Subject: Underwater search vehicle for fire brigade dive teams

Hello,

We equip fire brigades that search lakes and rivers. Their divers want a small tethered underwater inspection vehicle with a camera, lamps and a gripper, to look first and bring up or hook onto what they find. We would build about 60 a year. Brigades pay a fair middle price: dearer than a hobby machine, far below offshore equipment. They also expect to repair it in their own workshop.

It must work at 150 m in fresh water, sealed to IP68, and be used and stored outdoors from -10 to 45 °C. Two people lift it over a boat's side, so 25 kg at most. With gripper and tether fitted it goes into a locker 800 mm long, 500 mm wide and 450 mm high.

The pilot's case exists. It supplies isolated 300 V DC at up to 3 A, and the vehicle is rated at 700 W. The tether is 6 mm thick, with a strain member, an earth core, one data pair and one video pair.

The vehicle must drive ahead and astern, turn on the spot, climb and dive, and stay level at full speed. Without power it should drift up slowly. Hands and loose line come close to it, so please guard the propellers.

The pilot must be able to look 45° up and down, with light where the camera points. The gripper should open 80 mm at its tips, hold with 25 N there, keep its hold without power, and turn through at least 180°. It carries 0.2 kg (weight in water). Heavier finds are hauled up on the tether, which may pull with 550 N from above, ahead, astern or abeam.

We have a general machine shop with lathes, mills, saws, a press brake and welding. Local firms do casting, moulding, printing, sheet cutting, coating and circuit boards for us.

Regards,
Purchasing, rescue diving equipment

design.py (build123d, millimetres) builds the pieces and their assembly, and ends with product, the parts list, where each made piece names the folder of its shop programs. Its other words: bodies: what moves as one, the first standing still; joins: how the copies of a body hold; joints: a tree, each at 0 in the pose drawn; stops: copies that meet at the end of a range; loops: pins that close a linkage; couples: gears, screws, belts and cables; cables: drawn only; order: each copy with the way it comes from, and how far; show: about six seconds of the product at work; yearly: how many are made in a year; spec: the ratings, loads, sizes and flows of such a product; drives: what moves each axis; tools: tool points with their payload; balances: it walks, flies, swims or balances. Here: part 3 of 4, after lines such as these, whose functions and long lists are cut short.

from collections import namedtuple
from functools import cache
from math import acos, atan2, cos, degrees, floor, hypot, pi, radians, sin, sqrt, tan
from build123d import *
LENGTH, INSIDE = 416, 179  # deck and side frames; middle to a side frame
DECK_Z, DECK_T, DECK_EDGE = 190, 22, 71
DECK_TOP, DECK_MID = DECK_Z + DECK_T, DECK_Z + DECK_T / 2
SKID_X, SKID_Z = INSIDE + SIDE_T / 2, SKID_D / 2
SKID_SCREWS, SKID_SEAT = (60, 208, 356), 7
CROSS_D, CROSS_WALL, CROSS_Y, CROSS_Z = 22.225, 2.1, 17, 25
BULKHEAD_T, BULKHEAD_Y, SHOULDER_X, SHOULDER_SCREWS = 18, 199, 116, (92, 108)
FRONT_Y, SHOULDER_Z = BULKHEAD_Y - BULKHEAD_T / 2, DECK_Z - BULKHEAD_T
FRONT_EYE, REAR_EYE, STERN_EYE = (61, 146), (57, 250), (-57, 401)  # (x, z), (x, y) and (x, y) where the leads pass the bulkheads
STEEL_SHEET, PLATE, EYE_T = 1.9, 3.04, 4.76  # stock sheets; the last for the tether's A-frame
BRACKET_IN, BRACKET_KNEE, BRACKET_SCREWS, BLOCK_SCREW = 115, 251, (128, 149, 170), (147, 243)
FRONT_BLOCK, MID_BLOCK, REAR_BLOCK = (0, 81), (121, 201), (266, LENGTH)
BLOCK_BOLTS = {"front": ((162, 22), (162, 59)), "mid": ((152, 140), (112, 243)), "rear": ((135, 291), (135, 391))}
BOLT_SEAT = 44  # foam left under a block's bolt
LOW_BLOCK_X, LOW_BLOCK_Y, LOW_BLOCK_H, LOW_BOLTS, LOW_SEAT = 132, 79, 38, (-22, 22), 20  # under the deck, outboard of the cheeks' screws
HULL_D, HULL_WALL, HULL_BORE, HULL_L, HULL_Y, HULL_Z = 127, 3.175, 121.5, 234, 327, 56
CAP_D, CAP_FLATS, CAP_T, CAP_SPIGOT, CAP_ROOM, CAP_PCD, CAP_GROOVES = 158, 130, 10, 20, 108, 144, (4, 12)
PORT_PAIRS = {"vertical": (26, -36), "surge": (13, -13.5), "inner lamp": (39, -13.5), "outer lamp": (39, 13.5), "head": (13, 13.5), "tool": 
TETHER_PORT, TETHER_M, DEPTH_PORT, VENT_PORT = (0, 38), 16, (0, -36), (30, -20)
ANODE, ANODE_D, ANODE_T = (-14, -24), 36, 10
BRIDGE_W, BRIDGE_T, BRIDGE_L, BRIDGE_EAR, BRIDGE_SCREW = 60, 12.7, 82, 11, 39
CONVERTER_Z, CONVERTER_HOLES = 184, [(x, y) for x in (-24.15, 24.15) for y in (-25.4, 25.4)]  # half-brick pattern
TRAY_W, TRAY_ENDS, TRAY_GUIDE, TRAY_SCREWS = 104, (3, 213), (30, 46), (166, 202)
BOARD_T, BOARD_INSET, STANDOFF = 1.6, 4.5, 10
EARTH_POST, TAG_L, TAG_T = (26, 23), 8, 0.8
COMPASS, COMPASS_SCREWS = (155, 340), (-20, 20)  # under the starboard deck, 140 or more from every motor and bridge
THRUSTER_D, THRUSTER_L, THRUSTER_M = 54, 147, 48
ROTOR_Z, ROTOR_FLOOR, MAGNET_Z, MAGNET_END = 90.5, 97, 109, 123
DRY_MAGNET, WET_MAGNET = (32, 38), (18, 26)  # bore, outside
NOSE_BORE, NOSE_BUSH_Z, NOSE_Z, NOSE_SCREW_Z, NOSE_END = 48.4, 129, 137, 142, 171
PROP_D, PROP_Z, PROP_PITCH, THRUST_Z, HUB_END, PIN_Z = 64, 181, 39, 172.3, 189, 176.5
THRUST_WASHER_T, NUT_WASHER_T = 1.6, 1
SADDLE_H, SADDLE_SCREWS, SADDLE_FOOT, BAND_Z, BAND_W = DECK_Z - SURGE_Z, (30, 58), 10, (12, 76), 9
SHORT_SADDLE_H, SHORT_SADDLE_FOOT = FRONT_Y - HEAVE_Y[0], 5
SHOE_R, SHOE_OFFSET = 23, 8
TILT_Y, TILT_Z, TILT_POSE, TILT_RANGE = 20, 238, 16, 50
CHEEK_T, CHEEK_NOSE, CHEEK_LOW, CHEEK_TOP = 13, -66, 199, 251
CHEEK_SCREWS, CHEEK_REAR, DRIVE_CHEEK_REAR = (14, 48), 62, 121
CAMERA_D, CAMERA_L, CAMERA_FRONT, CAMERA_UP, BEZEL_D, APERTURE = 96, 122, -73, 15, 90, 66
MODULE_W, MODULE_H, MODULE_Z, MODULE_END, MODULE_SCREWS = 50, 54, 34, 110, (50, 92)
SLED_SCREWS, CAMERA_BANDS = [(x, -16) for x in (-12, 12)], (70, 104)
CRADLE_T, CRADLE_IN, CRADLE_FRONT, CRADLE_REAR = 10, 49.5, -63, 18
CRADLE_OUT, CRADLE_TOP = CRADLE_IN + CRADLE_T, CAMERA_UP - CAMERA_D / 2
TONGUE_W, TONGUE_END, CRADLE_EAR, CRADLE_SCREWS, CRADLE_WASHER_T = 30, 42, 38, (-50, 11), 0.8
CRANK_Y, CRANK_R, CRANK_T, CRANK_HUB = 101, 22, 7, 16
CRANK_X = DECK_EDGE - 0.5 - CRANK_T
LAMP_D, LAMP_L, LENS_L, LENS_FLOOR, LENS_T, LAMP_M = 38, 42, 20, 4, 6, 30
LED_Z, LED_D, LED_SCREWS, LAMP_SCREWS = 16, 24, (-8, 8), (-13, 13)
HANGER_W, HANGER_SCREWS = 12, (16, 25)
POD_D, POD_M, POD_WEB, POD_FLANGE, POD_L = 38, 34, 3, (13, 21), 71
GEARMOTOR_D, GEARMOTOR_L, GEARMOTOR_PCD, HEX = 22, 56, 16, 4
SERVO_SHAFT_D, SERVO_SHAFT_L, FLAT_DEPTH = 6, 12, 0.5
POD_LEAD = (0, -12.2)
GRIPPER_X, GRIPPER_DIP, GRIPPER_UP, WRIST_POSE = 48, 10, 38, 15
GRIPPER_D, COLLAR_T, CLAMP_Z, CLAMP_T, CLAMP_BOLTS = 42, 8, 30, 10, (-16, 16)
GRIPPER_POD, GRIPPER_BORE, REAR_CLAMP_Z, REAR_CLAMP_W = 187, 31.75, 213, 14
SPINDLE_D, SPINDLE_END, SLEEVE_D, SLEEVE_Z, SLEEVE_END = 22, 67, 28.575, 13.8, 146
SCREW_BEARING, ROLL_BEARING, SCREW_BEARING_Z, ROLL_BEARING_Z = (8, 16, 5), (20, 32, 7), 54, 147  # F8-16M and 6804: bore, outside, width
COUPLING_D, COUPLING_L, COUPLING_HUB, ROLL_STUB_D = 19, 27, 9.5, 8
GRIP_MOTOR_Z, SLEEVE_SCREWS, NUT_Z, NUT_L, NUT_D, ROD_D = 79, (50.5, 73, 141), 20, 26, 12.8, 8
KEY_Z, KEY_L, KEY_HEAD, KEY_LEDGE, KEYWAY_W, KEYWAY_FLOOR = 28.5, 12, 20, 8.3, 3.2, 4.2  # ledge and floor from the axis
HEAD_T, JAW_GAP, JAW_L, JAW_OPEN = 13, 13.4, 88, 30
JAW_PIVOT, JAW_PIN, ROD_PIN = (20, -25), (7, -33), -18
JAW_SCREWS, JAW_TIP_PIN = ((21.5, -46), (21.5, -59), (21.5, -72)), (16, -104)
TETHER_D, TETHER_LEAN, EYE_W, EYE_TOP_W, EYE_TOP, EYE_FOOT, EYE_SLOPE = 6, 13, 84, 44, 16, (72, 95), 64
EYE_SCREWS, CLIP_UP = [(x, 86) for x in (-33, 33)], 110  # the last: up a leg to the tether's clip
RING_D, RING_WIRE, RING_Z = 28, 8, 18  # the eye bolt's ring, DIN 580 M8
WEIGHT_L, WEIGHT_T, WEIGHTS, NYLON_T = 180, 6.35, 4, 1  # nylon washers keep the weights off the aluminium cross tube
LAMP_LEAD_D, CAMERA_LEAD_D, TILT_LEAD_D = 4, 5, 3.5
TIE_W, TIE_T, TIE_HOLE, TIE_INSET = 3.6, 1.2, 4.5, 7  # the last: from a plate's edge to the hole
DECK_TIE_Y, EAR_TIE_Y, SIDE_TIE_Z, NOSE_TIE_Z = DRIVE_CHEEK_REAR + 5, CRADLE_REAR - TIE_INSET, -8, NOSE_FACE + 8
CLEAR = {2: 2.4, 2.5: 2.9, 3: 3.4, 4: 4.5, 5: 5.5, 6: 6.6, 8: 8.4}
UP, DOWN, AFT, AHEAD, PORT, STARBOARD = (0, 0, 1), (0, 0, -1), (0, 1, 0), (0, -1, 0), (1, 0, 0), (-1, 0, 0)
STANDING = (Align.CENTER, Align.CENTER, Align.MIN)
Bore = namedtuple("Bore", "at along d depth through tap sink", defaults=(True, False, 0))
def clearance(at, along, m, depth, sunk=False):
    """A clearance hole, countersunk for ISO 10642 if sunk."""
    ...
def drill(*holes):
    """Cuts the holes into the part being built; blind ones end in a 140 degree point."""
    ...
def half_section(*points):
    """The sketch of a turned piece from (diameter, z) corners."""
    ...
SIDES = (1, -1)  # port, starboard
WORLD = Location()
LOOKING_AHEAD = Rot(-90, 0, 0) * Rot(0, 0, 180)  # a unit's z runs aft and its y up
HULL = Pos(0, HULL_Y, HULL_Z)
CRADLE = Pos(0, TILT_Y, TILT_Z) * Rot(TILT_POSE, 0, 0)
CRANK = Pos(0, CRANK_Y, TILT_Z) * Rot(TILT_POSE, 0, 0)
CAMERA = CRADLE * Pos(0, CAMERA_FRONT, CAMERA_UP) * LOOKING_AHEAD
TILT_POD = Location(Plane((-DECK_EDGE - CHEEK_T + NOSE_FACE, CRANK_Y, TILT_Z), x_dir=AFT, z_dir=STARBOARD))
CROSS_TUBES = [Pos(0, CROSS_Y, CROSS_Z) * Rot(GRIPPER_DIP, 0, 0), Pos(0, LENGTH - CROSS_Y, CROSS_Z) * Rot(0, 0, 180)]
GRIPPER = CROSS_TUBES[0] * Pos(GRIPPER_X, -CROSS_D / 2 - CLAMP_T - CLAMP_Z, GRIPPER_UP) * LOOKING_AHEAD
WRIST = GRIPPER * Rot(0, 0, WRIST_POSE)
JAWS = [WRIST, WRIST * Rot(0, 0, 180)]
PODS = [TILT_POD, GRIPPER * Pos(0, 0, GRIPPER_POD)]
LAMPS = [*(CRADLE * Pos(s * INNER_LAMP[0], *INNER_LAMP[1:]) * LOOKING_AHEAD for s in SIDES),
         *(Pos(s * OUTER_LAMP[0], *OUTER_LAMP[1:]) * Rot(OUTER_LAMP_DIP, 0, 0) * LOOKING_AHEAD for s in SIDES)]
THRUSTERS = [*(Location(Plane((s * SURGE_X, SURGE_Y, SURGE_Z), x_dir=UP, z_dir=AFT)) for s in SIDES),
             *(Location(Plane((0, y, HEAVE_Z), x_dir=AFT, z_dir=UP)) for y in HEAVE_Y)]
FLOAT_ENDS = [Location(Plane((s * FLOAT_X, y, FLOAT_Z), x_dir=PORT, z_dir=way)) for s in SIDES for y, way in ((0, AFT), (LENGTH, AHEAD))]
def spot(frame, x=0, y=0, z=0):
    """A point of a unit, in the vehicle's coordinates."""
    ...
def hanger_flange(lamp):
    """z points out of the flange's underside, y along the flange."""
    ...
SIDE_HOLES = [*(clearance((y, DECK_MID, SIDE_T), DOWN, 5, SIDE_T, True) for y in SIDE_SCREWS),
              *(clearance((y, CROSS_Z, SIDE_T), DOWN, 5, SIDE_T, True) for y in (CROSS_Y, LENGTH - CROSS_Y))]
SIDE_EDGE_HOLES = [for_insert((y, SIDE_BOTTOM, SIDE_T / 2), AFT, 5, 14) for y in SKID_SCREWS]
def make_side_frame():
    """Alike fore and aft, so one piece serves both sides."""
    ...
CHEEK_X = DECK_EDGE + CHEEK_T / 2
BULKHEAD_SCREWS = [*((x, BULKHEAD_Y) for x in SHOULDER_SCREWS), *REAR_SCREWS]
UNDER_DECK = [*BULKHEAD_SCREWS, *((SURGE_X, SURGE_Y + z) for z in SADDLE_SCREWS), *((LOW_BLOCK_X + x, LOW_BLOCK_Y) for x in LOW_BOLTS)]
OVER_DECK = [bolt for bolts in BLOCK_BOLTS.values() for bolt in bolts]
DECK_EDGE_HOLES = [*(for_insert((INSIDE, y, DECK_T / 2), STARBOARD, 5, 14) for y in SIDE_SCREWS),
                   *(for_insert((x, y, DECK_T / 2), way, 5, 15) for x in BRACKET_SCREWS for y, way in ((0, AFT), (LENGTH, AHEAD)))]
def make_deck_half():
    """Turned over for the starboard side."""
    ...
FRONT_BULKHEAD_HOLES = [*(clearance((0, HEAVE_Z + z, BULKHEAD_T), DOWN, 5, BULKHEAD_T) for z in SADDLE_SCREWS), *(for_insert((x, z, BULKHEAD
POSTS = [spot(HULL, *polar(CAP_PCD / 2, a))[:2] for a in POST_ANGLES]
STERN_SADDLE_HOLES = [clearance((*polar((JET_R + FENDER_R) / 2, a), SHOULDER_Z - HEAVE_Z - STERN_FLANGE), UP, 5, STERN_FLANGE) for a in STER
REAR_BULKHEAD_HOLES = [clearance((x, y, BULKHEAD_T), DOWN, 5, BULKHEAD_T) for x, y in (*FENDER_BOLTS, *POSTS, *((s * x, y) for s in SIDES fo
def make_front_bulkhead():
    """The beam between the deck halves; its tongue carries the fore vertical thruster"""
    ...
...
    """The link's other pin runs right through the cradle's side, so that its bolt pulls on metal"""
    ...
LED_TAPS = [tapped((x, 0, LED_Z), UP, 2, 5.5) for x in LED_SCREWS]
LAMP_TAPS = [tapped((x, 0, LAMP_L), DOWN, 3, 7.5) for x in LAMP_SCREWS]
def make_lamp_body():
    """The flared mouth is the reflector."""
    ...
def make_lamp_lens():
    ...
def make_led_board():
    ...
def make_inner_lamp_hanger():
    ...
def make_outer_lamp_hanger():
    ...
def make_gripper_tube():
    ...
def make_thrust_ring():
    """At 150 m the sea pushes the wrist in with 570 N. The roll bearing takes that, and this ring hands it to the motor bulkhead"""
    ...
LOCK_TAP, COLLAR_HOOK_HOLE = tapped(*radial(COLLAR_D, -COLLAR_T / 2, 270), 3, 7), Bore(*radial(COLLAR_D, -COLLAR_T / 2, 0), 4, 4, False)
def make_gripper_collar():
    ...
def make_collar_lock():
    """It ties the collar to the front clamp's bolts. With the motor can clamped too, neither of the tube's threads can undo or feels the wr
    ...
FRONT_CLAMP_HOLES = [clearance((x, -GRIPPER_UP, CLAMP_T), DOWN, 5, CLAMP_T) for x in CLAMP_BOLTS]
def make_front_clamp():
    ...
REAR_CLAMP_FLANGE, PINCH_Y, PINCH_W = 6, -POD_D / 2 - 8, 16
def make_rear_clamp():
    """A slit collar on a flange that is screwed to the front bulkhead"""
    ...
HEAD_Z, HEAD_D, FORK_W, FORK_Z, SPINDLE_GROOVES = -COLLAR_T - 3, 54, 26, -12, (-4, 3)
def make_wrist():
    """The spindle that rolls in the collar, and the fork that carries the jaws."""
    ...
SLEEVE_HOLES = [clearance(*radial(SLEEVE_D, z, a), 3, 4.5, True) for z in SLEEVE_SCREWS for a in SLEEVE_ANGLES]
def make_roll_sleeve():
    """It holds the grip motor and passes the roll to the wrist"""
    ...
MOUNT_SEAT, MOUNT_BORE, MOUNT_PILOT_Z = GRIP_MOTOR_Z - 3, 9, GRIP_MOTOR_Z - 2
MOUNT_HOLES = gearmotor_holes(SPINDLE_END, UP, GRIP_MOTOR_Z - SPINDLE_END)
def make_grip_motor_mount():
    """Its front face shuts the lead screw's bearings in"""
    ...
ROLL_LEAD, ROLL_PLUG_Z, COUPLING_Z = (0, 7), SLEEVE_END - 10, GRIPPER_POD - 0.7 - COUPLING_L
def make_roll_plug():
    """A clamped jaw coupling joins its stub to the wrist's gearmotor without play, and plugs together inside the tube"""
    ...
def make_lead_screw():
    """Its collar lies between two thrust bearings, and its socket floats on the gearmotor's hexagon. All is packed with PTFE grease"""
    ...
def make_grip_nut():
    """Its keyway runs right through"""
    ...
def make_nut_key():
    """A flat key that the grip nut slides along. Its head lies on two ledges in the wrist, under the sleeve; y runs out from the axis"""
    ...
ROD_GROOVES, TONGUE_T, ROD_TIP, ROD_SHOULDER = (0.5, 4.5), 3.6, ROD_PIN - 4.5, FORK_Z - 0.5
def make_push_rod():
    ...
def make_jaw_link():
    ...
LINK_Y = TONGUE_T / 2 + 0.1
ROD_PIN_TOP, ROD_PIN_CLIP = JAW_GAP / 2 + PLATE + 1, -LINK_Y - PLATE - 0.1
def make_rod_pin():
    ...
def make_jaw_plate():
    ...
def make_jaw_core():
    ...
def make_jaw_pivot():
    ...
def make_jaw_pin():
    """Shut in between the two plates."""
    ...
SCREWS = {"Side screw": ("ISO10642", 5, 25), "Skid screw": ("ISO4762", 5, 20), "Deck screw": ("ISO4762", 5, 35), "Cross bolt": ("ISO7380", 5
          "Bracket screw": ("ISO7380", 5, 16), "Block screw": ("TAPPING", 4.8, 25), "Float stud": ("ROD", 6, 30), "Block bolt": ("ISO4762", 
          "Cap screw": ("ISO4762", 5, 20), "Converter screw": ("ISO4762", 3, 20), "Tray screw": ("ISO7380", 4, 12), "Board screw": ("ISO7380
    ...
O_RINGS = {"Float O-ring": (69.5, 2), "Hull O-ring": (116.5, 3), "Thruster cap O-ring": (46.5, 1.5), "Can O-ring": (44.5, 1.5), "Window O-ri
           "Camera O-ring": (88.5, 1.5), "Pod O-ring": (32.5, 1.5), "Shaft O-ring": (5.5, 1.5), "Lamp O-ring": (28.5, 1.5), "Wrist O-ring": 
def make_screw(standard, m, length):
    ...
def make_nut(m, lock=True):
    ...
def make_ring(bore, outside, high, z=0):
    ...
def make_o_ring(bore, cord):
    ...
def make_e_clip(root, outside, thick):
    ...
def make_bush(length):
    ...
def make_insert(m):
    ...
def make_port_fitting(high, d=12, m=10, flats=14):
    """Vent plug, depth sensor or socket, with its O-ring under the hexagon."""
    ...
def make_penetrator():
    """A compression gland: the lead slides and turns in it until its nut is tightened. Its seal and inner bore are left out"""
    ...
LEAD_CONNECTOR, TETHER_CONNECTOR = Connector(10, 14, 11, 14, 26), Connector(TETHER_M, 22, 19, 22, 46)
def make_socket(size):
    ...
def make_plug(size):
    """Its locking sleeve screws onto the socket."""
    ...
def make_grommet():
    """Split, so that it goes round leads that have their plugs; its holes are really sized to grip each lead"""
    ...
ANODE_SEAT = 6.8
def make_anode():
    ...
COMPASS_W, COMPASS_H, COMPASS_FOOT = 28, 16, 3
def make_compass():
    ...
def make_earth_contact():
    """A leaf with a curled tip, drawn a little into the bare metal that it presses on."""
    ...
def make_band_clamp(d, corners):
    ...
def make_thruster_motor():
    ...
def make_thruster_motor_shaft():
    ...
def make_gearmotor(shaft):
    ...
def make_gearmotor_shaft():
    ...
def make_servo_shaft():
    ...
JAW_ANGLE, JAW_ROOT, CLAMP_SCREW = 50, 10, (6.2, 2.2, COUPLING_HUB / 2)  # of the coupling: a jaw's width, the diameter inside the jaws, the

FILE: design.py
def make_coupling_hub(bore):
    """A slit hub with a D bore and two jaws."""
    with BuildPart() as hub:
        with BuildSketch():
            Circle(COUPLING_D / 2)
            Circle(bore / 2, mode=Mode.SUBTRACT)
            with Locations((0, bore / 2)):
                Rectangle(bore, 2 * FLAT_DEPTH)
            Rectangle(COUPLING_D, 1, align=(Align.MIN, Align.CENTER), mode=Mode.SUBTRACT)
        extrude(amount=COUPLING_HUB)
        for angle in (90, 270):
            coupling_sector(angle, JAW_ANGLE, COUPLING_HUB, COUPLING_L - COUPLING_HUB - 0.7)
        drill(clearance(CLAMP_SCREW, AHEAD, 2.5, CLAMP_SCREW[1]), Bore(CLAMP_SCREW, AHEAD, 2.5, COUPLING_D), Bore(CLAMP_SCREW, AFT, 4.8, COUPLING_D))
    return hub.part


def coupling_sector(angle, width, z0, z1, root=JAW_ROOT):
    revolve(half_section((root, z0), (COUPLING_D, z0), (COUPLING_D, z1), (root, z1)).rotate(Axis.Z, angle - width / 2), Axis.Z, width)


def make_coupling_spider():
    """Its four legs are drawn a little into the jaws that squeeze them."""
    z0, z1 = COUPLING_HUB + 0.5, COUPLING_L - COUPLING_HUB - 0.5
    with BuildPart() as spider:
        add(make_ring(4, JAW_ROOT - 0.4, z1 - z0, z0))
        for angle in (45, 135, 225, 315):
            coupling_sector(angle, 92 - JAW_ANGLE, z0, z1, JAW_ROOT - 1)
    return spider.part


GRIP_PLUG_Z = (42, 54)


def make_grip_plug():
    """Both halves, mated, with their pad of glue on the wrist's gearmotor."""
    with BuildPart() as pair:
        with BuildSketch(Plane.XY.offset(GRIP_PLUG_Z[0])):
            with Locations(POD_LEAD):
                Rectangle(10, 4.8)
            Circle(GEARMOTOR_D / 2, mode=Mode.SUBTRACT)
        extrude(amount=GRIP_PLUG_Z[1] - GRIP_PLUG_Z[0])
    return pair.part


def make_camera_module():
    with BuildPart() as module:
        with BuildSketch(Plane.XY.offset(MODULE_Z)):
            RectangleRounded(MODULE_W, MODULE_H, 4)
        extrude(amount=MODULE_END - MODULE_Z)
        revolve(half_section((0, 21), (24, 21.5), (36, 23), (44, 19), (MODULE_W - 1, 19), (MODULE_W - 1, MODULE_Z), (0, MODULE_Z)), Axis.Z)
        drill(*(Bore((0, -MODULE_H / 2, z), AFT, 3, 6) for z in MODULE_SCREWS))
    return module.part


CONVERTER_H, TERMINAL_Y, TERMINAL_H = 12.7, 20, 9


def make_converter():
    with BuildPart() as brick:
        Box(57.9, 61, CONVERTER_H, align=STANDING)
        with Locations(*((0, y, CONVERTER_H) for y in (-TERMINAL_Y, TERMINAL_Y))):
            Box(30, 9, TERMINAL_H, align=STANDING)
        drill(*(Bore((x, y, 0), UP, 3.3, CONVERTER_H) for x, y in CONVERTER_HOLES))
    return brick.part


def make_earth_tag():
    with BuildPart() as tag:
        with BuildSketch():
            with Locations((0, TAG_L / 2)):
                SlotCenterToCenter(TAG_L, 6, rotation=90)
            Circle(1.6, mode=Mode.SUBTRACT)
        extrude(amount=TAG_T)
    return tag.part


def make_leak_probe():
    with BuildPart() as probe:
        Box(8, 10, 5, align=STANDING)
    return probe.part


EYE_SHANK, EYE_WASHER_T, SHACKLE_WIRE, SHACKLE_GAP, SHACKLE_L = 16, 1.6, 5, 10, 17  # the last: from the middle of the bow to the pin
THIMBLE_D, THIMBLE_T, GRIP_SLEEVE_Y, GRIP_SLEEVE_Z = 15, 6, 5, (40, 90)
CLIP_T, CLIP_W, CLIP_REACH = 1.6, 12, 11


def make_eye_bolt():
    with BuildPart() as bolt:
        revolve(half_section((0, -EYE_SHANK), (6.5, -EYE_SHANK), (8, 1 - EYE_SHANK), (8, 0), (20, 0), (20, 3), (14, 6), (0, 6)), Axis.Z)
        with Locations((0, 0, RING_Z)):
            Torus(RING_D / 2, RING_WIRE / 2 - 0.05, rotation=(90, 0, 0))
    return bolt.part


def make_shackle():
    """Its bow rides on the eye bolt's ring, so that the tether leads off in any direction"""
    r = (SHACKLE_GAP + SHACKLE_WIRE) / 2
    with BuildPart() as shackle:
        with BuildLine(Plane.YZ):
            Line((r, SHACKLE_L - 3), (r, 0))
            ThreePointArc((r, 0), (0, -r), (-r, 0))
            Line((-r, 0), (-r, SHACKLE_L - 3))
        with BuildSketch(Plane((0, r, SHACKLE_L - 3))):
            Circle(SHACKLE_WIRE / 2 - 0.05)
        sweep()
        with Locations(*(Pos(0, s * r, SHACKLE_L) * Rot(90, 0, 0) for s in SIDES)):
            Cylinder(SHACKLE_WIRE, SHACKLE_WIRE)
            Cylinder(SHACKLE_WIRE / 2, SHACKLE_WIRE, mode=Mode.SUBTRACT)
    return shackle.part


def make_shackle_pin():
    """Its seizing wire is left out"""
    end = SHACKLE_GAP / 2 + SHACKLE_WIRE
    with BuildPart() as pin:
        revolve(half_section((0, -end), (SHACKLE_WIRE, -end), (SHACKLE_WIRE, end), (8, end), (8, end + 1.5), (0, end + 1.5)), Axis.Z)
        with Locations((0, 0, end + 4)):
            Cylinder(3.5, 2.5, rotation=(90, 0, 0))
            Cylinder(1, 2.5, rotation=(90, 0, 0), mode=Mode.SUBTRACT)
    return pin.part


def make_tether_clip():
    r = TETHER_D / 2 + CLIP_T
    with BuildPart() as clip:
        with BuildSketch(Plane.YZ):
            with Locations((-CLIP_REACH, 0)):
                Rectangle(CLIP_REACH + CLIP_W / 2, CLIP_T, align=Align.MIN)
            with Locations((-CLIP_REACH, r)):
                Circle(r)
                Circle(TETHER_D / 2, mode=Mode.SUBTRACT)
        extrude(amount=CLIP_W / 2, both=True)
        drill(clearance((0, 0, 0), UP, 5, CLIP_T))
    return clip.part


def make_tether_grip():
    """A stocking of stainless wire that tightens on the tether, with a solid thimble; the mesh is drawn as a sleeve"""
    low, high = GRIP_SLEEVE_Z
    with BuildPart() as grip:
        Cylinder(THIMBLE_D / 2, THIMBLE_T, rotation=(90, 0, 0))
        Cylinder(CLEAR[5] / 2, THIMBLE_T, rotation=(90, 0, 0), mode=Mode.SUBTRACT)
        with Locations((0, 0, THIMBLE_D / 2 - 2)):
            Cylinder(1.8, low + 5, align=STANDING)
        with Locations((0, GRIP_SLEEVE_Y, low)):
            Cylinder(TETHER_D / 2 + 1.2, high - low, align=STANDING)
            Cylinder(TETHER_D / 2 + 0.1, high - low, align=STANDING, mode=Mode.SUBTRACT)
    return grip.part


# Where a lead lies in its tie, and its diameter. On a plate, x runs from the edge to the tie's hole and y through the plate.
LAMP_ON_PLATE, TILT_ON_NOSE = (LAMP_LEAD_D / 2, -LAMP_LEAD_D / 2, LAMP_LEAD_D), ((POD_D + TILT_LEAD_D) / 2, 0, TILT_LEAD_D)
CAMERA_ON_SIDE, CAMERA_ON_DECK = ((-CAMERA_LEAD_D / 2, thick / 2, CAMERA_LEAD_D) for thick in (CRADLE_T, DECK_T))


def make_cable_tie(thick, *leads, on_plate=True):
    """Drawn tight round its leads and a plate's edge, or a round housing; the tail is cut off"""
    web = TIE_INSET - sqrt(TIE_HOLE ** 2 - TIE_W ** 2) / 2
    with BuildSketch() as bundle:
        if on_plate:
            Rectangle(web, thick, align=Align.MIN)
        else:
            Circle(thick / 2)
        for x, y, d in leads:
            with Locations((x, y)):
                Circle(d / 2)
        make_hull(mode=Mode.REPLACE)
    with BuildPart() as tie:
        with BuildSketch():
            add(bundle.sketch)
            offset(amount=TIE_T)
            add(bundle.sketch, mode=Mode.SUBTRACT)
        extrude(amount=TIE_W / 2, both=True)
        with Locations((web / 2, thick) if on_plate else (0, thick / 2)):
            Box(5, 4, 6, align=(Align.CENTER, Align.MIN, Align.CENTER))
    return tie.part


# ---- Where each copy sits
def seats(frames, holes, lift=0):
    """Places for screws at the mouths of holes, heads outward."""
    return [f * Location(Plane(h.at, z_dir=-Vector(h.along))) * Pos(0, 0, lift) for f in frames for h in holes]


def far_seats(frames, holes, lift=0):
    """The same at the holes' other ends."""
    return [f * Location(Plane(h.at, z_dir=h.along)) * Pos(0, 0, h.depth + lift) for f in frames for h in holes]


def along(frames, *zs):
    return [f * Pos(0, 0, z) for f in frames for z in zs]


def facing(x, y, z, normal, x_dir):
    return Location(Plane((x, y, z), x_dir=x_dir, z_dir=normal))


TURNED_OVER = Rot(0, 180, 0)
SIDE_FRAMES = [facing(INSIDE, 0, 0, PORT, AFT), facing(-INSIDE, LENGTH, 0, STARBOARD, AHEAD)]
DECKS = [Pos(0, 0, DECK_Z), Pos(0, 0, DECK_TOP) * TURNED_OVER]
BULKHEADS = [facing(0, FRONT_Y + BULKHEAD_T, 0, AHEAD, PORT), Pos(0, 0, SHOULDER_Z)]
SKIDS = [facing(SKID_X, LENGTH / 2, SKID_Z, AFT, STARBOARD), facing(-SKID_X, LENGTH / 2, SKID_Z, AHEAD, PORT)]
CAPS = [HULL, HULL * Pos(0, 0, HULL_L) * TURNED_OVER]
CHEEKS = [facing(x, 0, 0, PORT, AFT) for x in (DECK_EDGE, -DECK_EDGE - CHEEK_T)]
PIVOTS = [facing(s * DECK_EDGE, TILT_Y, TILT_Z, (s, 0, 0), AFT) for s in SIDES]
CRADLE_PLATE = CRADLE * Pos(0, 0, CRADLE_TOP - CRADLE_T)
TILT_SHAFT = CRANK * facing(TILT_POD.position.X, 0, 0, STARBOARD, AHEAD)
TILT_CRANK = CRANK * facing(-CRANK_X - CRANK_T, 0, 0, PORT, AFT)
LINK_PINS = [CRADLE * facing(-CRADLE_OUT, 0, -CRANK_R, STARBOARD, AFT), CRANK * facing(-CRANK_X, 0, -CRANK_R, PORT, AFT)]
GEARMOTORS = [*along(PODS, POD_WEB), WRIST * Pos(0, 0, GRIP_MOTOR_Z)]
FRONT_CLAMP = GRIPPER * Pos(0, 0, CLAMP_Z)
PINCH = [GRIPPER * facing(s * PINCH_W / 2, PINCH_Y, REAR_CLAMP_Z + REAR_CLAMP_W / 2, (s, 0, 0), UP) for s in (-1, 1)]
TETHER_EYE = facing(0, BULKHEAD_Y, DECK_TOP, UP, AFT)
EYE_SEATS, EYE_BOLT, TETHER_CLIP = seats([TETHER_EYE], EYE_FOOT_HOLES), TETHER_EYE * Pos(0, 0, EYE_H + EYE_T), TETHER_EYE * Location(EYE_LEG) * Pos(0, CLIP_UP, EYE_T)
EYE_WASHERS, EYE_BOLT_WASHER = [seat * Pos(0, 0, -EYE_T - DECK_T) * TURNED_OVER for seat in EYE_SEATS], EYE_BOLT * Pos(0, 0, -EYE_T) * TURNED_OVER
SHACKLE = EYE_BOLT * Pos(0, 0, RING_Z) * Rot(0, -TETHER_LEAN, 0) * Pos(0, 0, (RING_D - RING_WIRE + SHACKLE_GAP) / 2)
TETHER_GRIP = SHACKLE * Pos(0, 0, SHACKLE_L)
COUPLING_HUBS = [WRIST * Pos(0, 0, COUPLING_Z), WRIST * Pos(0, 0, COUPLING_Z + COUPLING_L) * Rot(0, 0, 90) * TURNED_OVER]
SCREW_BEARINGS = [WRIST * Pos(0, 0, SCREW_BEARING_Z), WRIST * Pos(0, 0, SPINDLE_END) * TURNED_OVER]
LID = HULL * Pos(0, 0, HULL_L + CAP_T)
PORTS = {(name, s): LID * Pos(s * x, y) for name, (x, y) in PORT_PAIRS.items() for s in SIDES}

BRIDGE, CONVERTER = HULL * TRAY * Pos(0, 0, -BRIDGE_T), HULL * Pos(0, BRIDGE_T / 2, CONVERTER_Z) * LOOKING_AHEAD
LEAK_PROBE = HULL * TRAY * Pos(0, TRAY_ENDS[0] + 5) * TURNED_OVER
ANODE_PLACE, COMPASS_PLACE = HULL * Pos(*ANODE, -CAP_T) * TURNED_OVER, Pos(-COMPASS[0], COMPASS[1], DECK_Z) * TURNED_OVER
LED_BOARDS = [f * Pos(0, 0, LED_Z) * TURNED_OVER for f in LAMPS]
BOLT_PLACES = [Pos(s * x, y, DECK_TOP + BOLT_SEAT) for s in SIDES for bolts in BLOCK_BOLTS.values() for x, y in bolts]
JAW_BOLTS = [WRIST * facing(s * x, JAW_GAP / 2 + PLATE, z, AFT, PORT) for s in SIDES for x, z in (JAW_PIVOT, *JAW_SCREWS)]
BRACKET_FACES = [(s, y, way) for s in SIDES for y, way in ((-STEEL_SHEET, AHEAD), (LENGTH + STEEL_SHEET, AFT))]
CROSS_SEATS = [*seats([FRONT_CLAMP], FRONT_CLAMP_HOLES, CROSS_D), *seats(CROSS_TUBES[1:], WEIGHT_HOLES)]
EARTH_TAGS = [CAPS[1] * Pos(h.at) * Rot(0, 0, -90 * s) for h, s in zip(EARTH_TAPS, SIDES)]
EARTH_CONTACTS = [HULL * TRAY * c for c in CONTACTS]
DECK_SEATS = [facing(s * x, y, z, DOWN, PORT) for places, z in ((BULKHEAD_SCREWS, SHOULDER_Z), ([(CHEEK_X, y) for y in CHEEK_SCREWS], DECK_Z)) for x, y in places for s in SIDES]
SADDLE_SEATS = [*(THRUSTERS[2] * facing(SHORT_SADDLE_H - SHORT_SADDLE_FOOT, 0, z, STARBOARD, UP) for z in SADDLE_SCREWS), *seats(THRUSTERS[3:], STERN_SADDLE_HOLES)]
SADDLE_WASHERS = [*far_seats(BULKHEADS[:1], FRONT_BULKHEAD_HOLES[:2]), *seats(BULKHEADS[1:], REAR_BULKHEAD_HOLES[:2])]
HANGER_SEATS = [hanger_flange(k) * Pos(0, y) for k in range(4) for y in HANGER_SCREWS]
COMPASS_SEATS, EAR_SEATS = [COMPASS_PLACE * Pos(0, y) for y in COMPASS_SCREWS], seats(BULKHEADS[:1], FRONT_BULKHEAD_HOLES[2:])
CRADLE_SIDES, CRADLE_SEATS = [CRADLE * facing(x, 0, 0, PORT, AFT) for x in (CRADLE_IN, -CRADLE_OUT)], far_seats([CRADLE_PLATE], CRADLE_HOLES[:4])
LOW_BLOCKS = [Pos(s * LOW_BLOCK_X, LOW_BLOCK_Y, DECK_Z) * TURNED_OVER for s in SIDES]
LOW_BOLT_PLACES = [b * Pos(x, 0, LOW_SEAT) for b in LOW_BLOCKS for x in LOW_BOLTS]
EAR_TIES = [CRADLE_PLATE * facing(s * CRADLE_EAR, EAR_TIE_Y, 0, (0, -s, 0), (s, 0, 0)) for s in SIDES]
DECK_TIES = [facing(s * DECK_EDGE, DECK_TIE_Y, DECK_Z, (0, -s, 0), (s, 0, 0)) for s in SIDES]
SIDE_TIE, NOSE_TIE = CRADLE * facing(CRADLE_IN, CRADLE_REAR, SIDE_TIE_Z, UP, AHEAD), TILT_POD * Pos(0, 0, NOSE_TIE_Z) * Rot(0, 0, -90)


def turned_about(span):
    return Pos(0, sum(span), DECK_TOP) * Rot(0, 0, 180)


def deck_inserts(deck, s):
    """Each lies flush in the face that its screw comes from."""
    return [*seats([deck], DECK_EDGE_HOLES), *(facing(s * x, y, z, way, PORT) for places, z, way in ((UNDER_DECK, DECK_Z, DOWN), (OVER_DECK, DECK_TOP, UP)) for x, y in places)]


INSERTED = {
    "Frame insert": {**{f"Deck half-{n}": deck_inserts(DECKS[n - 1], s) for n, s in enumerate(SIDES, 1)}, **{f"Side frame-{n}": seats([f], SIDE_EDGE_HOLES) for n, f in enumerate(SIDE_FRAMES, 1)},
                     "Port cheek-1": seats(CHEEKS[:1], CHEEK_EDGE_HOLES), "Starboard cheek-1": seats(CHEEKS[1:], CHEEK_EDGE_HOLES)},
    "Small insert": {"Deck half-1": HANGER_SEATS[4:6], "Deck half-2": HANGER_SEATS[6:] + COMPASS_SEATS, "Front bulkhead-1": EAR_SEATS, "Cradle plate-1": HANGER_SEATS[:4],
                     **{f"Cradle side-{n}": seats([f], CRADLE_EDGE_HOLES) for n, f in enumerate(CRADLE_SIDES, 1)}},
}
AT = {
    **{name: [place for places in hosts.values() for place in places] for name, hosts in INSERTED.items()},
    "Side frame": SIDE_FRAMES, "Deck half": DECKS, "Front bulkhead": BULKHEADS[:1], "Rear bulkhead": BULKHEADS[1:], "Skid": SKIDS, "Cross tube": CROSS_TUBES,
    "Cross plug": [t * facing(s * INSIDE, 0, 0, (-s, 0, 0), UP) for t in CROSS_TUBES for s in SIDES],
    "Side screw": seats(SIDE_FRAMES, SIDE_HOLES),
    "Skid screw": far_seats(SKIDS, SKID_HOLES, -SKID_SEAT),
    "Deck screw": along(DECK_SEATS + LOW_BOLT_PLACES, WASHER_T), "Deck washer": DECK_SEATS + EYE_WASHERS + SADDLE_WASHERS,
    "Grommet": [*(place for s in SIDES for place in (BULKHEADS[0] * Pos(s * FRONT_EYE[0], FRONT_EYE[1]), BULKHEADS[1] * Pos(s * REAR_EYE[0], REAR_EYE[1]))), BULKHEADS[1] * Pos(*STERN_EYE)],
    "Lamp cable tie": EAR_TIES, "Camera cable tie": [SIDE_TIE], "Tilt cable tie": [NOSE_TIE], "Port cable tie": DECK_TIES[:1], "Starboard cable tie": DECK_TIES[1:],
    "Trim weight": [CROSS_TUBES[1] * facing(0, CROSS_D / 2 + NYLON_T + k * WEIGHT_T, 0, AFT, PORT) for k in range(WEIGHTS)], "Weight washer": far_seats(CROSS_TUBES[1:], WEIGHT_HOLES),
    "Cross bolt": far_seats([FRONT_CLAMP], FRONT_CLAMP_HOLES, STEEL_SHEET), "Weight bolt": far_seats(CROSS_TUBES[1:], WEIGHT_HOLES, NYLON_T + WEIGHTS * WEIGHT_T),
    "Crush sleeve": along(CROSS_SEATS, -CROSS_D), "Cross nut": along(CROSS_SEATS, NUT_WASHER_T),
    "Tether eye": [TETHER_EYE], "Eye screw": EYE_SEATS, "Tether clip": [TETHER_CLIP], "Clip screw": along([TETHER_CLIP], CLIP_T), "Eye nut": [*along(EYE_WASHERS, WASHER_T), TETHER_CLIP * Pos(0, 0, -EYE_T) * TURNED_OVER],
    "Eye bolt": [EYE_BOLT], "Eye bolt washer": [EYE_BOLT_WASHER], "Eye bolt nut": along([EYE_BOLT_WASHER], EYE_WASHER_T),
    "Shackle": [SHACKLE], "Shackle pin": [TETHER_GRIP * Rot(90, 0, 0)], "Tether grip": [TETHER_GRIP],
    "Float bracket": [facing(0, 0, 0, AHEAD, PORT), facing(0, LENGTH + STEEL_SHEET, 0, AHEAD, PORT), facing(0, -STEEL_SHEET, 0, AFT, STARBOARD), facing(0, LENGTH, 0, AFT, STARBOARD)],
    "Bracket screw": [facing(s * x, y, DECK_MID, way, PORT) for s, y, way in BRACKET_FACES for x in BRACKET_SCREWS],
    "Block screw": [facing(s * BLOCK_SCREW[0], y, BLOCK_SCREW[1], way, PORT) for s, y, way in BRACKET_FACES],
    "Float tube": FLOAT_ENDS[::2], "Float plug": FLOAT_ENDS, "Float O-ring": along(FLOAT_ENDS, FLOAT_GROOVE + 1.25),
    "Float stud": [f * Pos(0, 0, -18) * TURNED_OVER for f in FLOAT_ENDS],
    "Float dome": [f * Pos(0, 0, -STEEL_SHEET) * TURNED_OVER for f in FLOAT_ENDS],
    "Front block": [Pos(0, 0, DECK_TOP), turned_about(FRONT_BLOCK)], "Rear block": [Pos(0, 0, DECK_TOP), turned_about(REAR_BLOCK)],
    "Port mid block": [Pos(0, 0, DECK_TOP)], "Starboard mid block": [Pos(0, 0, DECK_TOP)],
    "Low block": LOW_BLOCKS, "Block washer": BOLT_PLACES + LOW_BOLT_PLACES, "Block bolt": along(BOLT_PLACES, WASHER_T),

    "Hull tube": [HULL], "Bottom cap": CAPS[:1], "Top cap": CAPS[1:], "Hull O-ring": along(CAPS, *(z + 2 for z in CAP_GROOVES)), "Cap screw": seats(CAPS, CAP_HOLES),
    "Upper post": [Pos(*at, DECK_Z) for at in POSTS], "Lower post": [Pos(*at, HULL_Z) for at in POSTS],
    "Post stud": [Pos(*at, (DECK_Z + SHOULDER_Z + SCREWS["Post stud"][2]) / 2) for at in POSTS],
    "Vent plug": [HULL * Pos(*VENT_PORT, -CAP_T) * TURNED_OVER], "Depth sensor": [LID * Pos(*DEPTH_PORT)], "Anode": [ANODE_PLACE], "Anode screw": along([ANODE_PLACE], ANODE_SEAT),
    "Compass": [COMPASS_PLACE], "Compass screw": along(COMPASS_SEATS, COMPASS_FOOT), "Leak probe": [LEAK_PROBE],
    "Heat bridge": [BRIDGE], "Bridge screw": far_seats([BRIDGE], BRIDGE_HOLES), "Converter": [CONVERTER], "Converter screw": far_seats([BRIDGE], CONVERTER_TAPS, CONVERTER_H),
    "Earth tag": EARTH_TAGS, "Earth contact": EARTH_CONTACTS, "Earth screw": along(EARTH_TAGS, TAG_T) + along(EARTH_CONTACTS, CONTACT_T),
    "Board tray": [HULL * TRAY], "Tray screw": seats([BRIDGE], TRAY_TAPS, PLATE),
    "Standoff": [HULL * p * Pos(0, 0, -STANDOFF) for p in BOARD_POSTS],
    "Control board": [HULL * CONTROL_BOARD], "Driver board": [HULL * b for b in DRIVER_BOARDS],
    "Board screw": [*(HULL * p * Pos(0, 0, BOARD_T) for p in BOARD_POSTS), *seats([CAMERA], SLED_TAPS, STEEL_SHEET),
                    *(CAMERA * facing(0, SLED_FLOOR, z, AHEAD, PORT) for z in MODULE_SCREWS)],
    "Tether socket": [LID * Pos(*TETHER_PORT)], "Tether plug": [LID * Pos(*TETHER_PORT)], "Lead socket": list(PORTS.values()), "Lead plug": list(PORTS.values()),
    "Penetrator": [*(t * Pos(0, 0, -CAP_FLOOR) * TURNED_OVER for t in THRUSTERS), *along(LAMPS, LAMP_L), *along(PODS, POD_L), CAMERA * Pos(0, 0, CAMERA_L + CAMERA_CAP_T)],

    **{name: THRUSTERS for name in ("Thruster housing", "Thruster cap", "Thruster motor", "Thruster motor shaft", "Drive rotor", "Dry magnet", "Coupling can", "Wet magnet",
                                    "Propeller shaft", "Thruster nose", "Nozzle", "Propeller guard")},
    "Thruster saddle": THRUSTERS[:2], "Short saddle": THRUSTERS[2:3], "Stern saddle": THRUSTERS[3:], "Saddle bolt": SADDLE_SEATS, "Saddle nut": along(SADDLE_WASHERS, WASHER_T), "Guard screw": seats(THRUSTERS, GUARD_HOLES),
    "Thruster cap O-ring": along(THRUSTERS, 2.5), "Can O-ring": along(THRUSTERS, CAN_GROOVE + 1),
    "Motor screw, thread lock": seats(THRUSTERS, WEB_HOLES), "Rotor nut, thread lock": along(THRUSTERS, ROTOR_FLOOR),
    "Plain bush": [*(t * p for t in THRUSTERS for p in (Pos(0, 0, NOSE_BUSH_Z) * TURNED_OVER, Pos(0, 0, NOSE_END))), *(CRADLE * facing(s * CRADLE_OUT, 0, 0, (s, 0, 0), AFT) for s in SIDES)],
    "Drive pin": [t * facing(-7, 0, PIN_Z, PORT, UP) for t in THRUSTERS],
    "Right propeller": [THRUSTERS[0], THRUSTERS[3]], "Left propeller": THRUSTERS[1:3], "Propeller nut": along(THRUSTERS, HUB_END + NUT_WASHER_T),
    "Thrust washer": along(THRUSTERS, THRUST_Z), "Nut washer": [*along(THRUSTERS, HUB_END), *CROSS_SEATS],
    "Nozzle screw": seats(THRUSTERS, NOSE_HOLES[:4], (NOZZLE_HUB - NOSE_BORE) / 2),
    "Saddle screw": [t * facing(SADDLE_H - SADDLE_FOOT, 0, z, STARBOARD, UP) for t in THRUSTERS[:2] for z in SADDLE_SCREWS],
    "Thruster band": [t * Pos(0, 0, z) * Rot(90 - 90 * s, 0, 0) for t, s in zip(THRUSTERS, SIDES * 2) for z in BAND_Z],

    **{name: [CAMERA] for name in ("Camera housing", "Camera bezel", "Camera window", "Camera cap", "Camera sled", "Camera module")},
    "Window O-ring": along([CAMERA], WINDOW_GROOVE + 1.25), "Camera O-ring": along([CAMERA], CAMERA_L - 2.5),
    "Camera band": [CAMERA * Pos(0, 0, z) * Rot(0, 0, -90) for z in CAMERA_BANDS],
    "Cradle plate": [CRADLE_PLATE], "Cradle side": CRADLE_SIDES, "Cradle washer": CRADLE_SEATS, "Cradle screw": along(CRADLE_SEATS, CRADLE_WASHER_T),
    "Port cheek": CHEEKS[:1], "Starboard cheek": CHEEKS[1:], "Tilt pivot": PIVOTS, "Pivot screw, thread lock": along(PIVOTS, CHEEK_T),
    "Tilt nose": [TILT_POD], "Tilt shaft": [TILT_SHAFT], "Tilt crank": [TILT_CRANK], "Nose screw, thread lock": seats(CHEEKS[1:], DRIVE_CHEEK_HOLES, -NOSE_SCREW_SUNK),
    "Crank bush": [TILT_POD * Pos(0, 0, NOSE_TIP) * TURNED_OVER], "Hub set screw, thread lock": [*seats([TILT_SHAFT], TILT_HUB_TAPS[:1], -FLAT_DEPTH), *seats([TILT_SHAFT], TILT_HUB_TAPS[1:])],
    "Crank set screw, thread lock": seats([TILT_CRANK], [CRANK_SET_HOLE], SHAFT_FLAT + 6 - CRANK_SET_HOLE.at[1]),
    "Tilt link": [facing(-(CRADLE_OUT + CRANK_X + PLATE) / 2, *spot(LINK_PINS[0])[1:], PORT, AFT)], "Link sleeve": LINK_PINS[:1], "Link bush": LINK_PINS[1:],
    "Link bolt": along(LINK_PINS[:1], LINK_BUSH_L), "Link nut": [LINK_PINS[0] * Pos(0, 0, -CRADLE_T) * TURNED_OVER], "Link screw, thread lock": along(LINK_PINS[1:], LINK_BUSH_L),
    "Motor bulkhead": PODS, "Motor can": PODS,
    "Pod O-ring": [*along(PODS, POD_FLANGE[0] - 2.5, POD_FLANGE[1] + 2.5), GRIPPER * Pos(0, 0, 2.5)],
    "Shaft O-ring": [*along([TILT_SHAFT], *(z + 1 for z in SHAFT_GROOVES)), *along([WRIST], *(z + 1 for z in ROD_GROOVES))],
    "Servo gearmotor": GEARMOTORS[:2], "Servo gearmotor shaft": along([TILT_SHAFT, PODS[1] * Rot(0, 0, WRIST_POSE + 90)], POD_WEB),
    "Grip gearmotor": GEARMOTORS[2:], "Grip gearmotor shaft": GEARMOTORS[2:],
    "Servo screw, thread lock": seats(PODS, BULKHEAD_WEB_HOLES[:3]), "Gearmotor screw, thread lock": seats([WRIST], MOUNT_HOLES, SPINDLE_END - MOUNT_SEAT), "LED screw": seats(LAMPS, LED_TAPS, BOARD_T),

    "Lamp body": LAMPS, "Lamp lens": LAMPS, "Lamp O-ring": along(LAMPS, LENS_L - 2.5), "LED board": LED_BOARDS, "Inner lamp hanger": LAMPS[:2], "Outer lamp hanger": LAMPS[2:],
    "Lamp screw": seats(LAMPS, LAMP_TAPS, PLATE), "Hanger screw": along(HANGER_SEATS, PLATE),

    "Gripper tube": [GRIPPER], "Gripper collar": [GRIPPER], "Front clamp": [FRONT_CLAMP], "Rear clamp": [WORLD],
    "Clamp screw": along(EAR_SEATS, REAR_CLAMP_FLANGE), "Collar lock": [GRIPPER], "Lock screw": seats([GRIPPER], [LOCK_TAP], STEEL_SHEET), "Grip plug": PODS[1:],
    "Pinch screw": PINCH[:1], "Pinch nut": PINCH[1:],
    **{name: [WRIST] for name in ("Wrist", "Roll sleeve", "Grip motor mount", "Roll plug", "Lead screw", "Grip nut", "Push rod")},
    "Wrist O-ring": along([WRIST], *(z + 1 for z in SPINDLE_GROOVES)), "Nut key": [WRIST * facing(-PLATE / 2, 0, KEY_Z, PORT, UP)], "Sleeve screw, thread lock": seats([WRIST], SLEEVE_HOLES),
    "Bearing shaft washer": SCREW_BEARINGS, "Bearing housing washer": SCREW_BEARINGS,
    "Wrist coupling hub": COUPLING_HUBS[:1], "Motor coupling hub": COUPLING_HUBS[1:], "Coupling spider": COUPLING_HUBS[:1], "Coupling screw": [hub * facing(*CLAMP_SCREW, AFT, PORT) for hub in COUPLING_HUBS],
    "Roll bearing inner ring": along([WRIST], ROLL_BEARING_Z), "Roll bearing outer ring": along([GRIPPER], ROLL_BEARING_Z), "Thrust ring": [GRIPPER],
    "Rod pin": [WRIST * facing(0, 0, ROD_PIN, AFT, PORT)], "Rod pin clip": [WRIST * facing(0, ROD_PIN_CLIP - 0.65, ROD_PIN, AFT, UP)],
    "Jaw link": [j * facing(0, LINK_Y + PLATE, ROD_PIN, AHEAD, (JAW_PIN[0], 0, JAW_PIN[1] - ROD_PIN)) for j in JAWS],
    "Jaw plate": [j * facing(0, y, 0, AHEAD, PORT) for j in JAWS for y in (JAW_GAP / 2 + PLATE, -JAW_GAP / 2)],
    "Jaw core": [j * facing(0, JAW_GAP / 2, 0, AHEAD, PORT) for j in JAWS],
    "Jaw pivot": [j * facing(JAW_PIVOT[0], 0, JAW_PIVOT[1], AFT, PORT) for j in JAWS],
    "Jaw pin": [j * facing(x, 0, z, AFT, PORT) for j in JAWS for x, z in (JAW_PIN, JAW_TIP_PIN)],
    "Jaw screw": JAW_BOLTS, "Jaw nut": [b * Pos(0, 0, -JAW_GAP - 2 * PLATE) * TURNED_OVER for b in JAW_BOLTS],
}


def placed(name, piece):
    return [place * piece for place in AT[name]]


if __name__ == "__main__":
    assembly = Compound(children=[
        *placed("Side frame", make_side_frame()),  # Side frame
        *placed("Deck half", make_deck_half()),  # Deck half
        *placed("Front bulkhead", make_front_bulkhead()),  # Front bulkhead
        *placed("Rear bulkhead", make_rear_bulkhead()),  # Rear bulkhead
        *placed("Skid", make_skid()),  # Skid
        *placed("Cross tube", make_cross_tube()),  # Cross tube
        *placed("Cross plug", make_cross_plug()),  # Cross plug
        *placed("Crush sleeve", make_crush_sleeve()),  # Crush sleeve
        *placed("Trim weight", make_trim_weight()),  # Trim weight
        *placed("Tether eye", make_tether_eye()),  # Tether eye
        *placed("Float bracket", make_float_bracket()),  # Float bracket
        *placed("Float tube", make_float_tube()),  # Float tube
        *placed("Float plug", make_float_plug()),  # Float plug
        *placed("Float dome", make_float_dome()),  # Float dome
        *placed("Front block", make_front_block()),  # Front block
        *placed("Port mid block", make_port_mid_block()),  # Port mid block
        *placed("Starboard mid block", make_starboard_mid_block()),  # Starboard mid block
        *placed("Rear block", make_rear_block()),  # Rear block
        *placed("Low block", make_low_block()),  # Low block
        *placed("Hull tube", make_hull_tube()),  # Hull tube
        *placed("Bottom cap", make_bottom_cap()),  # Bottom cap
        *placed("Top cap", make_top_cap()),  # Top cap
        *placed("Upper post", make_upper_post()),  # Upper post
        *placed("Lower post", make_lower_post()),  # Lower post
        *placed("Heat bridge", make_heat_bridge()),  # Heat bridge
        *placed("Board tray", make_board_tray()),  # Board tray
        *placed("Control board", make_control_board()),  # Control board
        *placed("Driver board", make_driver_board()),  # Driver board
        *placed("Thruster housing", make_thruster_housing()),  # Thruster housing
        *placed("Thruster cap", make_thruster_cap()),  # Thruster cap
        *placed("Drive rotor", make_drive_rotor()),  # Drive rotor
        *placed("Coupling can", make_coupling_can()),  # Coupling can
        *placed("Propeller shaft", make_propeller_shaft()),  # Propeller shaft
        *placed("Thruster nose", make_thruster_nose()),  # Thruster nose
        *placed("Right propeller", make_right_propeller()),  # Right propeller
        *placed("Left propeller", make_left_propeller()),  # Left propeller
        *placed("Nozzle", make_nozzle()),  # Nozzle
        *placed("Propeller guard", make_propeller_guard()),  # Propeller guard
        *placed("Thruster saddle", make_thruster_saddle()),  # Thruster saddle
        *placed("Short saddle", make_short_saddle()),  # Short saddle
        *placed("Stern saddle", make_stern_saddle()),  # Stern saddle
        *placed("Camera housing", make_camera_housing()),  # Camera housing
        *placed("Camera bezel", make_camera_bezel()),  # Camera bezel
        *placed("Camera window", make_camera_window()),  # Camera window
        *placed("Camera cap", make_camera_cap()),  # Camera cap
        *placed("Camera sled", make_camera_sled()),  # Camera sled

        *placed("Cradle plate", make_cradle_plate()),  # Cradle plate
        *placed("Cradle side", make_cradle_side()),  # Cradle side
        *placed("Port cheek", make_port_cheek()),  # Port cheek
        *placed("Starboard cheek", make_starboard_cheek()),  # Starboard cheek
        *placed("Tilt pivot", make_tilt_pivot()),  # Tilt pivot
        *placed("Motor bulkhead", make_motor_bulkhead()),  # Motor bulkhead
        *placed("Motor can", make_motor_can()),  # Motor can
        *placed("Tilt nose", make_tilt_nose()),  # Tilt nose
        *placed("Tilt shaft", make_tilt_shaft()),  # Tilt shaft
        *placed("Tilt crank", make_tilt_crank()),  # Tilt crank
        *placed("Tilt link", make_tilt_link()),  # Tilt link
        *placed("Link bush", make_link_bush()),  # Link bush
        *placed("Link sleeve", make_link_sleeve()),  # Link sleeve
        *placed("Lamp body", make_lamp_body()),  # Lamp body
        *placed("Lamp lens", make_lamp_lens()),  # Lamp lens
        *placed("LED board", make_led_board()),  # LED board
        *placed("Inner lamp hanger", make_inner_lamp_hanger()),  # Inner lamp hanger
        *placed("Outer lamp hanger", make_outer_lamp_hanger()),  # Outer lamp hanger
        *placed("Gripper tube", make_gripper_tube()),  # Gripper tube
        *placed("Gripper collar", make_gripper_collar()),  # Gripper collar
        *placed("Collar lock", make_collar_lock()),  # Collar lock
        *placed("Thrust ring", make_thrust_ring()),  # Thrust ring
        *placed("Front clamp", make_front_clamp()),  # Front clamp
        *placed("Rear clamp", make_rear_clamp()),  # Rear clamp
        *placed("Wrist", make_wrist()),  # Wrist
        *placed("Roll sleeve", make_roll_sleeve()),  # Roll sleeve
        *placed("Grip motor mount", make_grip_motor_mount()),  # Grip motor mount
        *placed("Roll plug", make_roll_plug()),  # Roll plug
        *placed("Lead screw", make_lead_screw()),  # Lead screw
        *placed("Grip nut", make_grip_nut()),  # Grip nut
        *placed("Nut key", make_nut_key()),  # Nut key
        *placed("Push rod", make_push_rod()),  # Push rod
        *placed("Rod pin", make_rod_pin()),  # Rod pin
        *placed("Jaw link", make_jaw_link()),  # Jaw link
        *placed("Jaw plate", make_jaw_plate()),  # Jaw plate
        *placed("Jaw core", make_jaw_core()),  # Jaw core
        *placed("Jaw pivot", make_jaw_pivot()),  # Jaw pivot
        *placed("Jaw pin", make_jaw_pin()),  # Jaw pin
        *placed("Thruster motor", make_thruster_motor()),  # Thruster motor
        *placed("Thruster motor shaft", make_thruster_motor_shaft()),  # Thruster motor shaft
        *placed("Servo gearmotor", make_gearmotor(SERVO_SHAFT_D)),  # Servo gearmotor
        *placed("Servo gearmotor shaft", make_servo_shaft()),  # Servo gearmotor shaft
        *placed("Grip gearmotor", make_gearmotor(5)),  # Grip gearmotor
        *placed("Grip gearmotor shaft", make_gearmotor_shaft()),  # Grip gearmotor shaft
        *placed("Dry magnet", make_ring(*DRY_MAGNET, MAGNET_END - MAGNET_Z, MAGNET_Z)),  # Dry magnet
        *placed("Wet magnet", make_ring(*WET_MAGNET, MAGNET_END - MAGNET_Z - 1, MAGNET_Z + 1)),  # Wet magnet
        *placed("Camera module", make_camera_module()),  # Camera module
        *placed("Converter", make_converter()),  # Converter
        *placed("Leak probe", make_leak_probe()),  # Leak probe
        *placed("Compass", make_compass()),  # Compass
        *placed("Anode", make_anode()),  # Anode
        *placed("Grommet", make_grommet()),  # Grommet
        *placed("Lamp cable tie", make_cable_tie(CRADLE_T, LAMP_ON_PLATE)),  # Lamp cable tie
        *placed("Camera cable tie", make_cable_tie(CRADLE_T, CAMERA_ON_SIDE)),  # Camera cable tie
        *placed("Tilt cable tie", make_cable_tie(POD_D, TILT_ON_NOSE, on_plate=False)),  # Tilt cable tie
        *placed("Port cable tie", make_cable_tie(DECK_T, LAMP_ON_PLATE, CAMERA_ON_DECK)),  # Port cable tie
        *placed("Starboard cable tie", make_cable_tie(DECK_T, LAMP_ON_PLATE)),  # Starboard cable tie
        *placed("Grip plug", make_grip_plug()),  # Grip plug
        *placed("Eye bolt", make_eye_bolt()),  # Eye bolt
        *placed("Eye bolt washer", make_ring(CLEAR[8], 16, EYE_WASHER_T)),  # Eye bolt washer
        *placed("Eye bolt nut", make_nut(8)),  # Eye bolt nut
        *placed("Shackle", make_shackle()),  # Shackle
        *placed("Shackle pin", make_shackle_pin()),  # Shackle pin
        *placed("Tether clip", make_tether_clip()),  # Tether clip
        *placed("Tether grip", make_tether_grip()),  # Tether grip
        *placed("Penetrator", make_penetrator()),  # Penetrator
        *placed("Lead socket", make_socket(LEAD_CONNECTOR)),  # Lead socket
        *placed("Lead plug", make_plug(LEAD_CONNECTOR)),  # Lead plug
        *placed("Tether socket", make_socket(TETHER_CONNECTOR)),  # Tether socket
        *placed("Tether plug", make_plug(TETHER_CONNECTOR)),  # Tether plug
        *placed("Vent plug", make_port_fitting(8)),  # Vent plug
        *placed("Depth sensor", make_port_fitting(8)),  # Depth sensor
        *placed("Plain bush", make_bush(10)),  # Plain bush
        *placed("Crank bush", make_bush(6)),  # Crank bush
        *placed("Wrist coupling hub", make_coupling_hub(ROLL_STUB_D)),  # Wrist coupling hub
        *placed("Motor coupling hub", make_coupling_hub(SERVO_SHAFT_D)),  # Motor coupling hub
        *placed("Coupling spider", make_coupling_spider()),  # Coupling spider
        *placed("Frame insert", make_insert(5)),  # Frame insert
        *placed("Small insert", make_insert(4)),  # Small insert
        *placed("Thruster band", make_band_clamp(THRUSTER_D, [(SHOE_OFFSET, 0, SHOE_R)])),  # Thruster band
        *placed("Camera band", make_band_clamp(CAMERA_D, [(CAMERA_D / 2 + CRADLE_T, s * TONGUE_W / 2, 0.05) for s in (-1, 1)])),  # Camera band
        *placed("Link screw, thread lock", make_screw(*SCREWS["Link screw, thread lock"])),  # Link screw, thread lock
        *placed("Block washer", make_ring(5.3, 15, WASHER_T)),  # Block washer
        *placed("Standoff", make_ring(3, 4.2, STANDOFF)),  # Standoff
        *placed("Drive pin", make_ring(0, 2, 14)),  # Drive pin
        *placed("Bearing shaft washer", make_ring(SCREW_BEARING[0], SCREW_BEARING[1] - 0.2, SCREW_BEARING[2] - 1.55, 1.55)),  # Bearing shaft washer
        *placed("Bearing housing washer", make_ring(SCREW_BEARING[0] + 0.2, SCREW_BEARING[1], 1.5)),  # Bearing housing washer
        *placed("Roll bearing inner ring", make_ring(ROLL_BEARING[0], 23.8, ROLL_BEARING[2])),  # Roll bearing inner ring
        *placed("Roll bearing outer ring", make_ring(23.9, *ROLL_BEARING[1:])),  # Roll bearing outer ring
        *placed("Thrust washer", make_ring(6.4, 12, THRUST_WASHER_T)),  # Thrust washer
        *placed("Nut washer", make_ring(5.3, 10, NUT_WASHER_T)),  # Nut washer
        *placed("Deck washer", make_ring(5.3, 15, WASHER_T)),  # Deck washer
        *placed("Cradle washer", make_ring(4.3, 9, CRADLE_WASHER_T)),  # Cradle washer
        *placed("Weight washer", make_ring(5.3, 10, NYLON_T)),  # Weight washer
        *placed("Earth tag", make_earth_tag()),  # Earth tag
        *placed("Earth contact", make_earth_contact()),  # Earth contact
        *placed("Earth screw", make_screw(*SCREWS["Earth screw"])),  # Earth screw
        *placed("Link bolt", make_screw(*SCREWS["Link bolt"])),  # Link bolt
        *placed("Link nut", make_nut(4)),  # Link nut
        *placed("Rod pin clip", make_e_clip(3.2, 7, 0.6)),  # Rod pin clip
        *placed("Cross nut", make_nut(5)),  # Cross nut
        *placed("Eye nut", make_nut(5)),  # Eye nut
        *placed("Saddle nut", make_nut(5)),  # Saddle nut
        *placed("Propeller nut", make_nut(5)),  # Propeller nut
        *placed("Rotor nut, thread lock", make_nut(5, lock=False)),  # Rotor nut, thread lock
        *placed("Pinch nut", make_nut(4)),  # Pinch nut
        *placed("Jaw nut", make_nut(3)),  # Jaw nut
        *placed("Side screw", make_screw(*SCREWS["Side screw"])),  # Side screw
        *placed("Skid screw", make_screw(*SCREWS["Skid screw"])),  # Skid screw
        *placed("Deck screw", make_screw(*SCREWS["Deck screw"])),  # Deck screw
        *placed("Cross bolt", make_screw(*SCREWS["Cross bolt"])),  # Cross bolt
        *placed("Weight bolt", make_screw(*SCREWS["Weight bolt"])),  # Weight bolt
        *placed("Eye screw", make_screw(*SCREWS["Eye screw"])),  # Eye screw
        *placed("Clip screw", make_screw(*SCREWS["Clip screw"])),  # Clip screw
        *placed("Post stud", make_screw(*SCREWS["Post stud"])),  # Post stud
        *placed("Bridge screw", make_screw(*SCREWS["Bridge screw"])),  # Bridge screw
        *placed("Anode screw", make_screw(*SCREWS["Anode screw"])),  # Anode screw
        *placed("Compass screw", make_screw(*SCREWS["Compass screw"])),  # Compass screw
        *placed("Saddle bolt", make_screw(*SCREWS["Saddle bolt"])),  # Saddle bolt
        *placed("Guard screw", make_screw(*SCREWS["Guard screw"])),  # Guard screw
        *placed("Lock screw", make_screw(*SCREWS["Lock screw"])),  # Lock screw
        *placed("Bracket screw", make_screw(*SCREWS["Bracket screw"])),  # Bracket screw
        *placed("Block screw", make_screw(*SCREWS["Block screw"])),  # Block screw
        *placed("Float stud", make_screw(*SCREWS["Float stud"])),  # Float stud
        *placed("Block bolt", make_screw(*SCREWS["Block bolt"])),  # Block bolt
        *placed("Cap screw", make_screw(*SCREWS["Cap screw"])),  # Cap screw
        *placed("Converter screw", make_screw(*SCREWS["Converter screw"])),  # Converter screw
        *placed("Tray screw", make_screw(*SCREWS["Tray screw"])),  # Tray screw
        *placed("Board screw", make_screw(*SCREWS["Board screw"])),  # Board screw
        *placed("Motor screw, thread lock", make_screw(*SCREWS["Motor screw, thread lock"])),  # Motor screw, thread lock
        *placed("Nozzle screw", make_screw(*SCREWS["Nozzle screw"])),  # Nozzle screw
        *placed("Saddle screw", make_screw(*SCREWS["Saddle screw"])),  # Saddle screw
        *placed("Cradle screw", make_screw(*SCREWS["Cradle screw"])),  # Cradle screw
        *placed("Pivot screw, thread lock", make_screw(*SCREWS["Pivot screw, thread lock"])),  # Pivot screw, thread lock
        *placed("Nose screw, thread lock", make_screw(*SCREWS["Nose screw, thread lock"])),  # Nose screw, thread lock
        *placed("Crank set screw, thread lock", make_screw(*SCREWS["Crank set screw, thread lock"])),  # Crank set screw, thread lock
        *placed("Gearmotor screw, thread lock", make_screw(*SCREWS["Gearmotor screw, thread lock"])),  # Gearmotor screw, thread lock
        *placed("LED screw", make_screw(*SCREWS["LED screw"])),  # LED screw
        *placed("Lamp screw", make_screw(*SCREWS["Lamp screw"])),  # Lamp screw
        *placed("Hanger screw", make_screw(*SCREWS["Hanger screw"])),  # Hanger screw
        *placed("Clamp screw", make_screw(*SCREWS["Clamp screw"])),  # Clamp screw
        *placed("Pinch screw", make_screw(*SCREWS["Pinch screw"])),  # Pinch screw
        *placed("Servo screw, thread lock", make_screw(*SCREWS["Servo screw, thread lock"])),  # Servo screw, thread lock
        *placed("Hub set screw, thread lock", make_screw(*SCREWS["Hub set screw, thread lock"])),  # Hub set screw, thread lock
        *placed("Coupling screw", make_screw(*SCREWS["Coupling screw"])),  # Coupling screw
        *placed("Sleeve screw, thread lock", make_screw(*SCREWS["Sleeve screw, thread lock"])),  # Sleeve screw, thread lock
        *placed("Jaw screw", make_screw(*SCREWS["Jaw screw"])),  # Jaw screw
        *placed("Float O-ring", make_o_ring(*O_RINGS["Float O-ring"])),  # Float O-ring
        *placed("Hull O-ring", make_o_ring(*O_RINGS["Hull O-ring"])),  # Hull O-ring
        *placed("Thruster cap O-ring", make_o_ring(*O_RINGS["Thruster cap O-ring"])),  # Thruster cap O-ring
        *placed("Can O-ring", make_o_ring(*O_RINGS["Can O-ring"])),  # Can O-ring
        *placed("Window O-ring", make_o_ring(*O_RINGS["Window O-ring"])),  # Window O-ring
        *placed("Camera O-ring", make_o_ring(*O_RINGS["Camera O-ring"])),  # Camera O-ring
        *placed("Pod O-ring", make_o_ring(*O_RINGS["Pod O-ring"])),  # Pod O-ring
        *placed("Shaft O-ring", make_o_ring(*O_RINGS["Shaft O-ring"])),  # Shaft O-ring
        *placed("Lamp O-ring", make_o_ring(*O_RINGS["Lamp O-ring"])),  # Lamp O-ring
        *placed("Wrist O-ring", make_o_ring(*O_RINGS["Wrist O-ring"])),  # Wrist O-ring
    ])


# ---- The product
def copies(name, *numbers):
    return [f"{name}-{k}" for k in numbers or range(1, len(AT[name]) + 1)]


def share(name, k, of=4):
    """The numbers of the copies that belong to unit k of so many."""
    each = len(AT[name]) // of
    return range(k * each + 1, (k + 1) * each + 1)
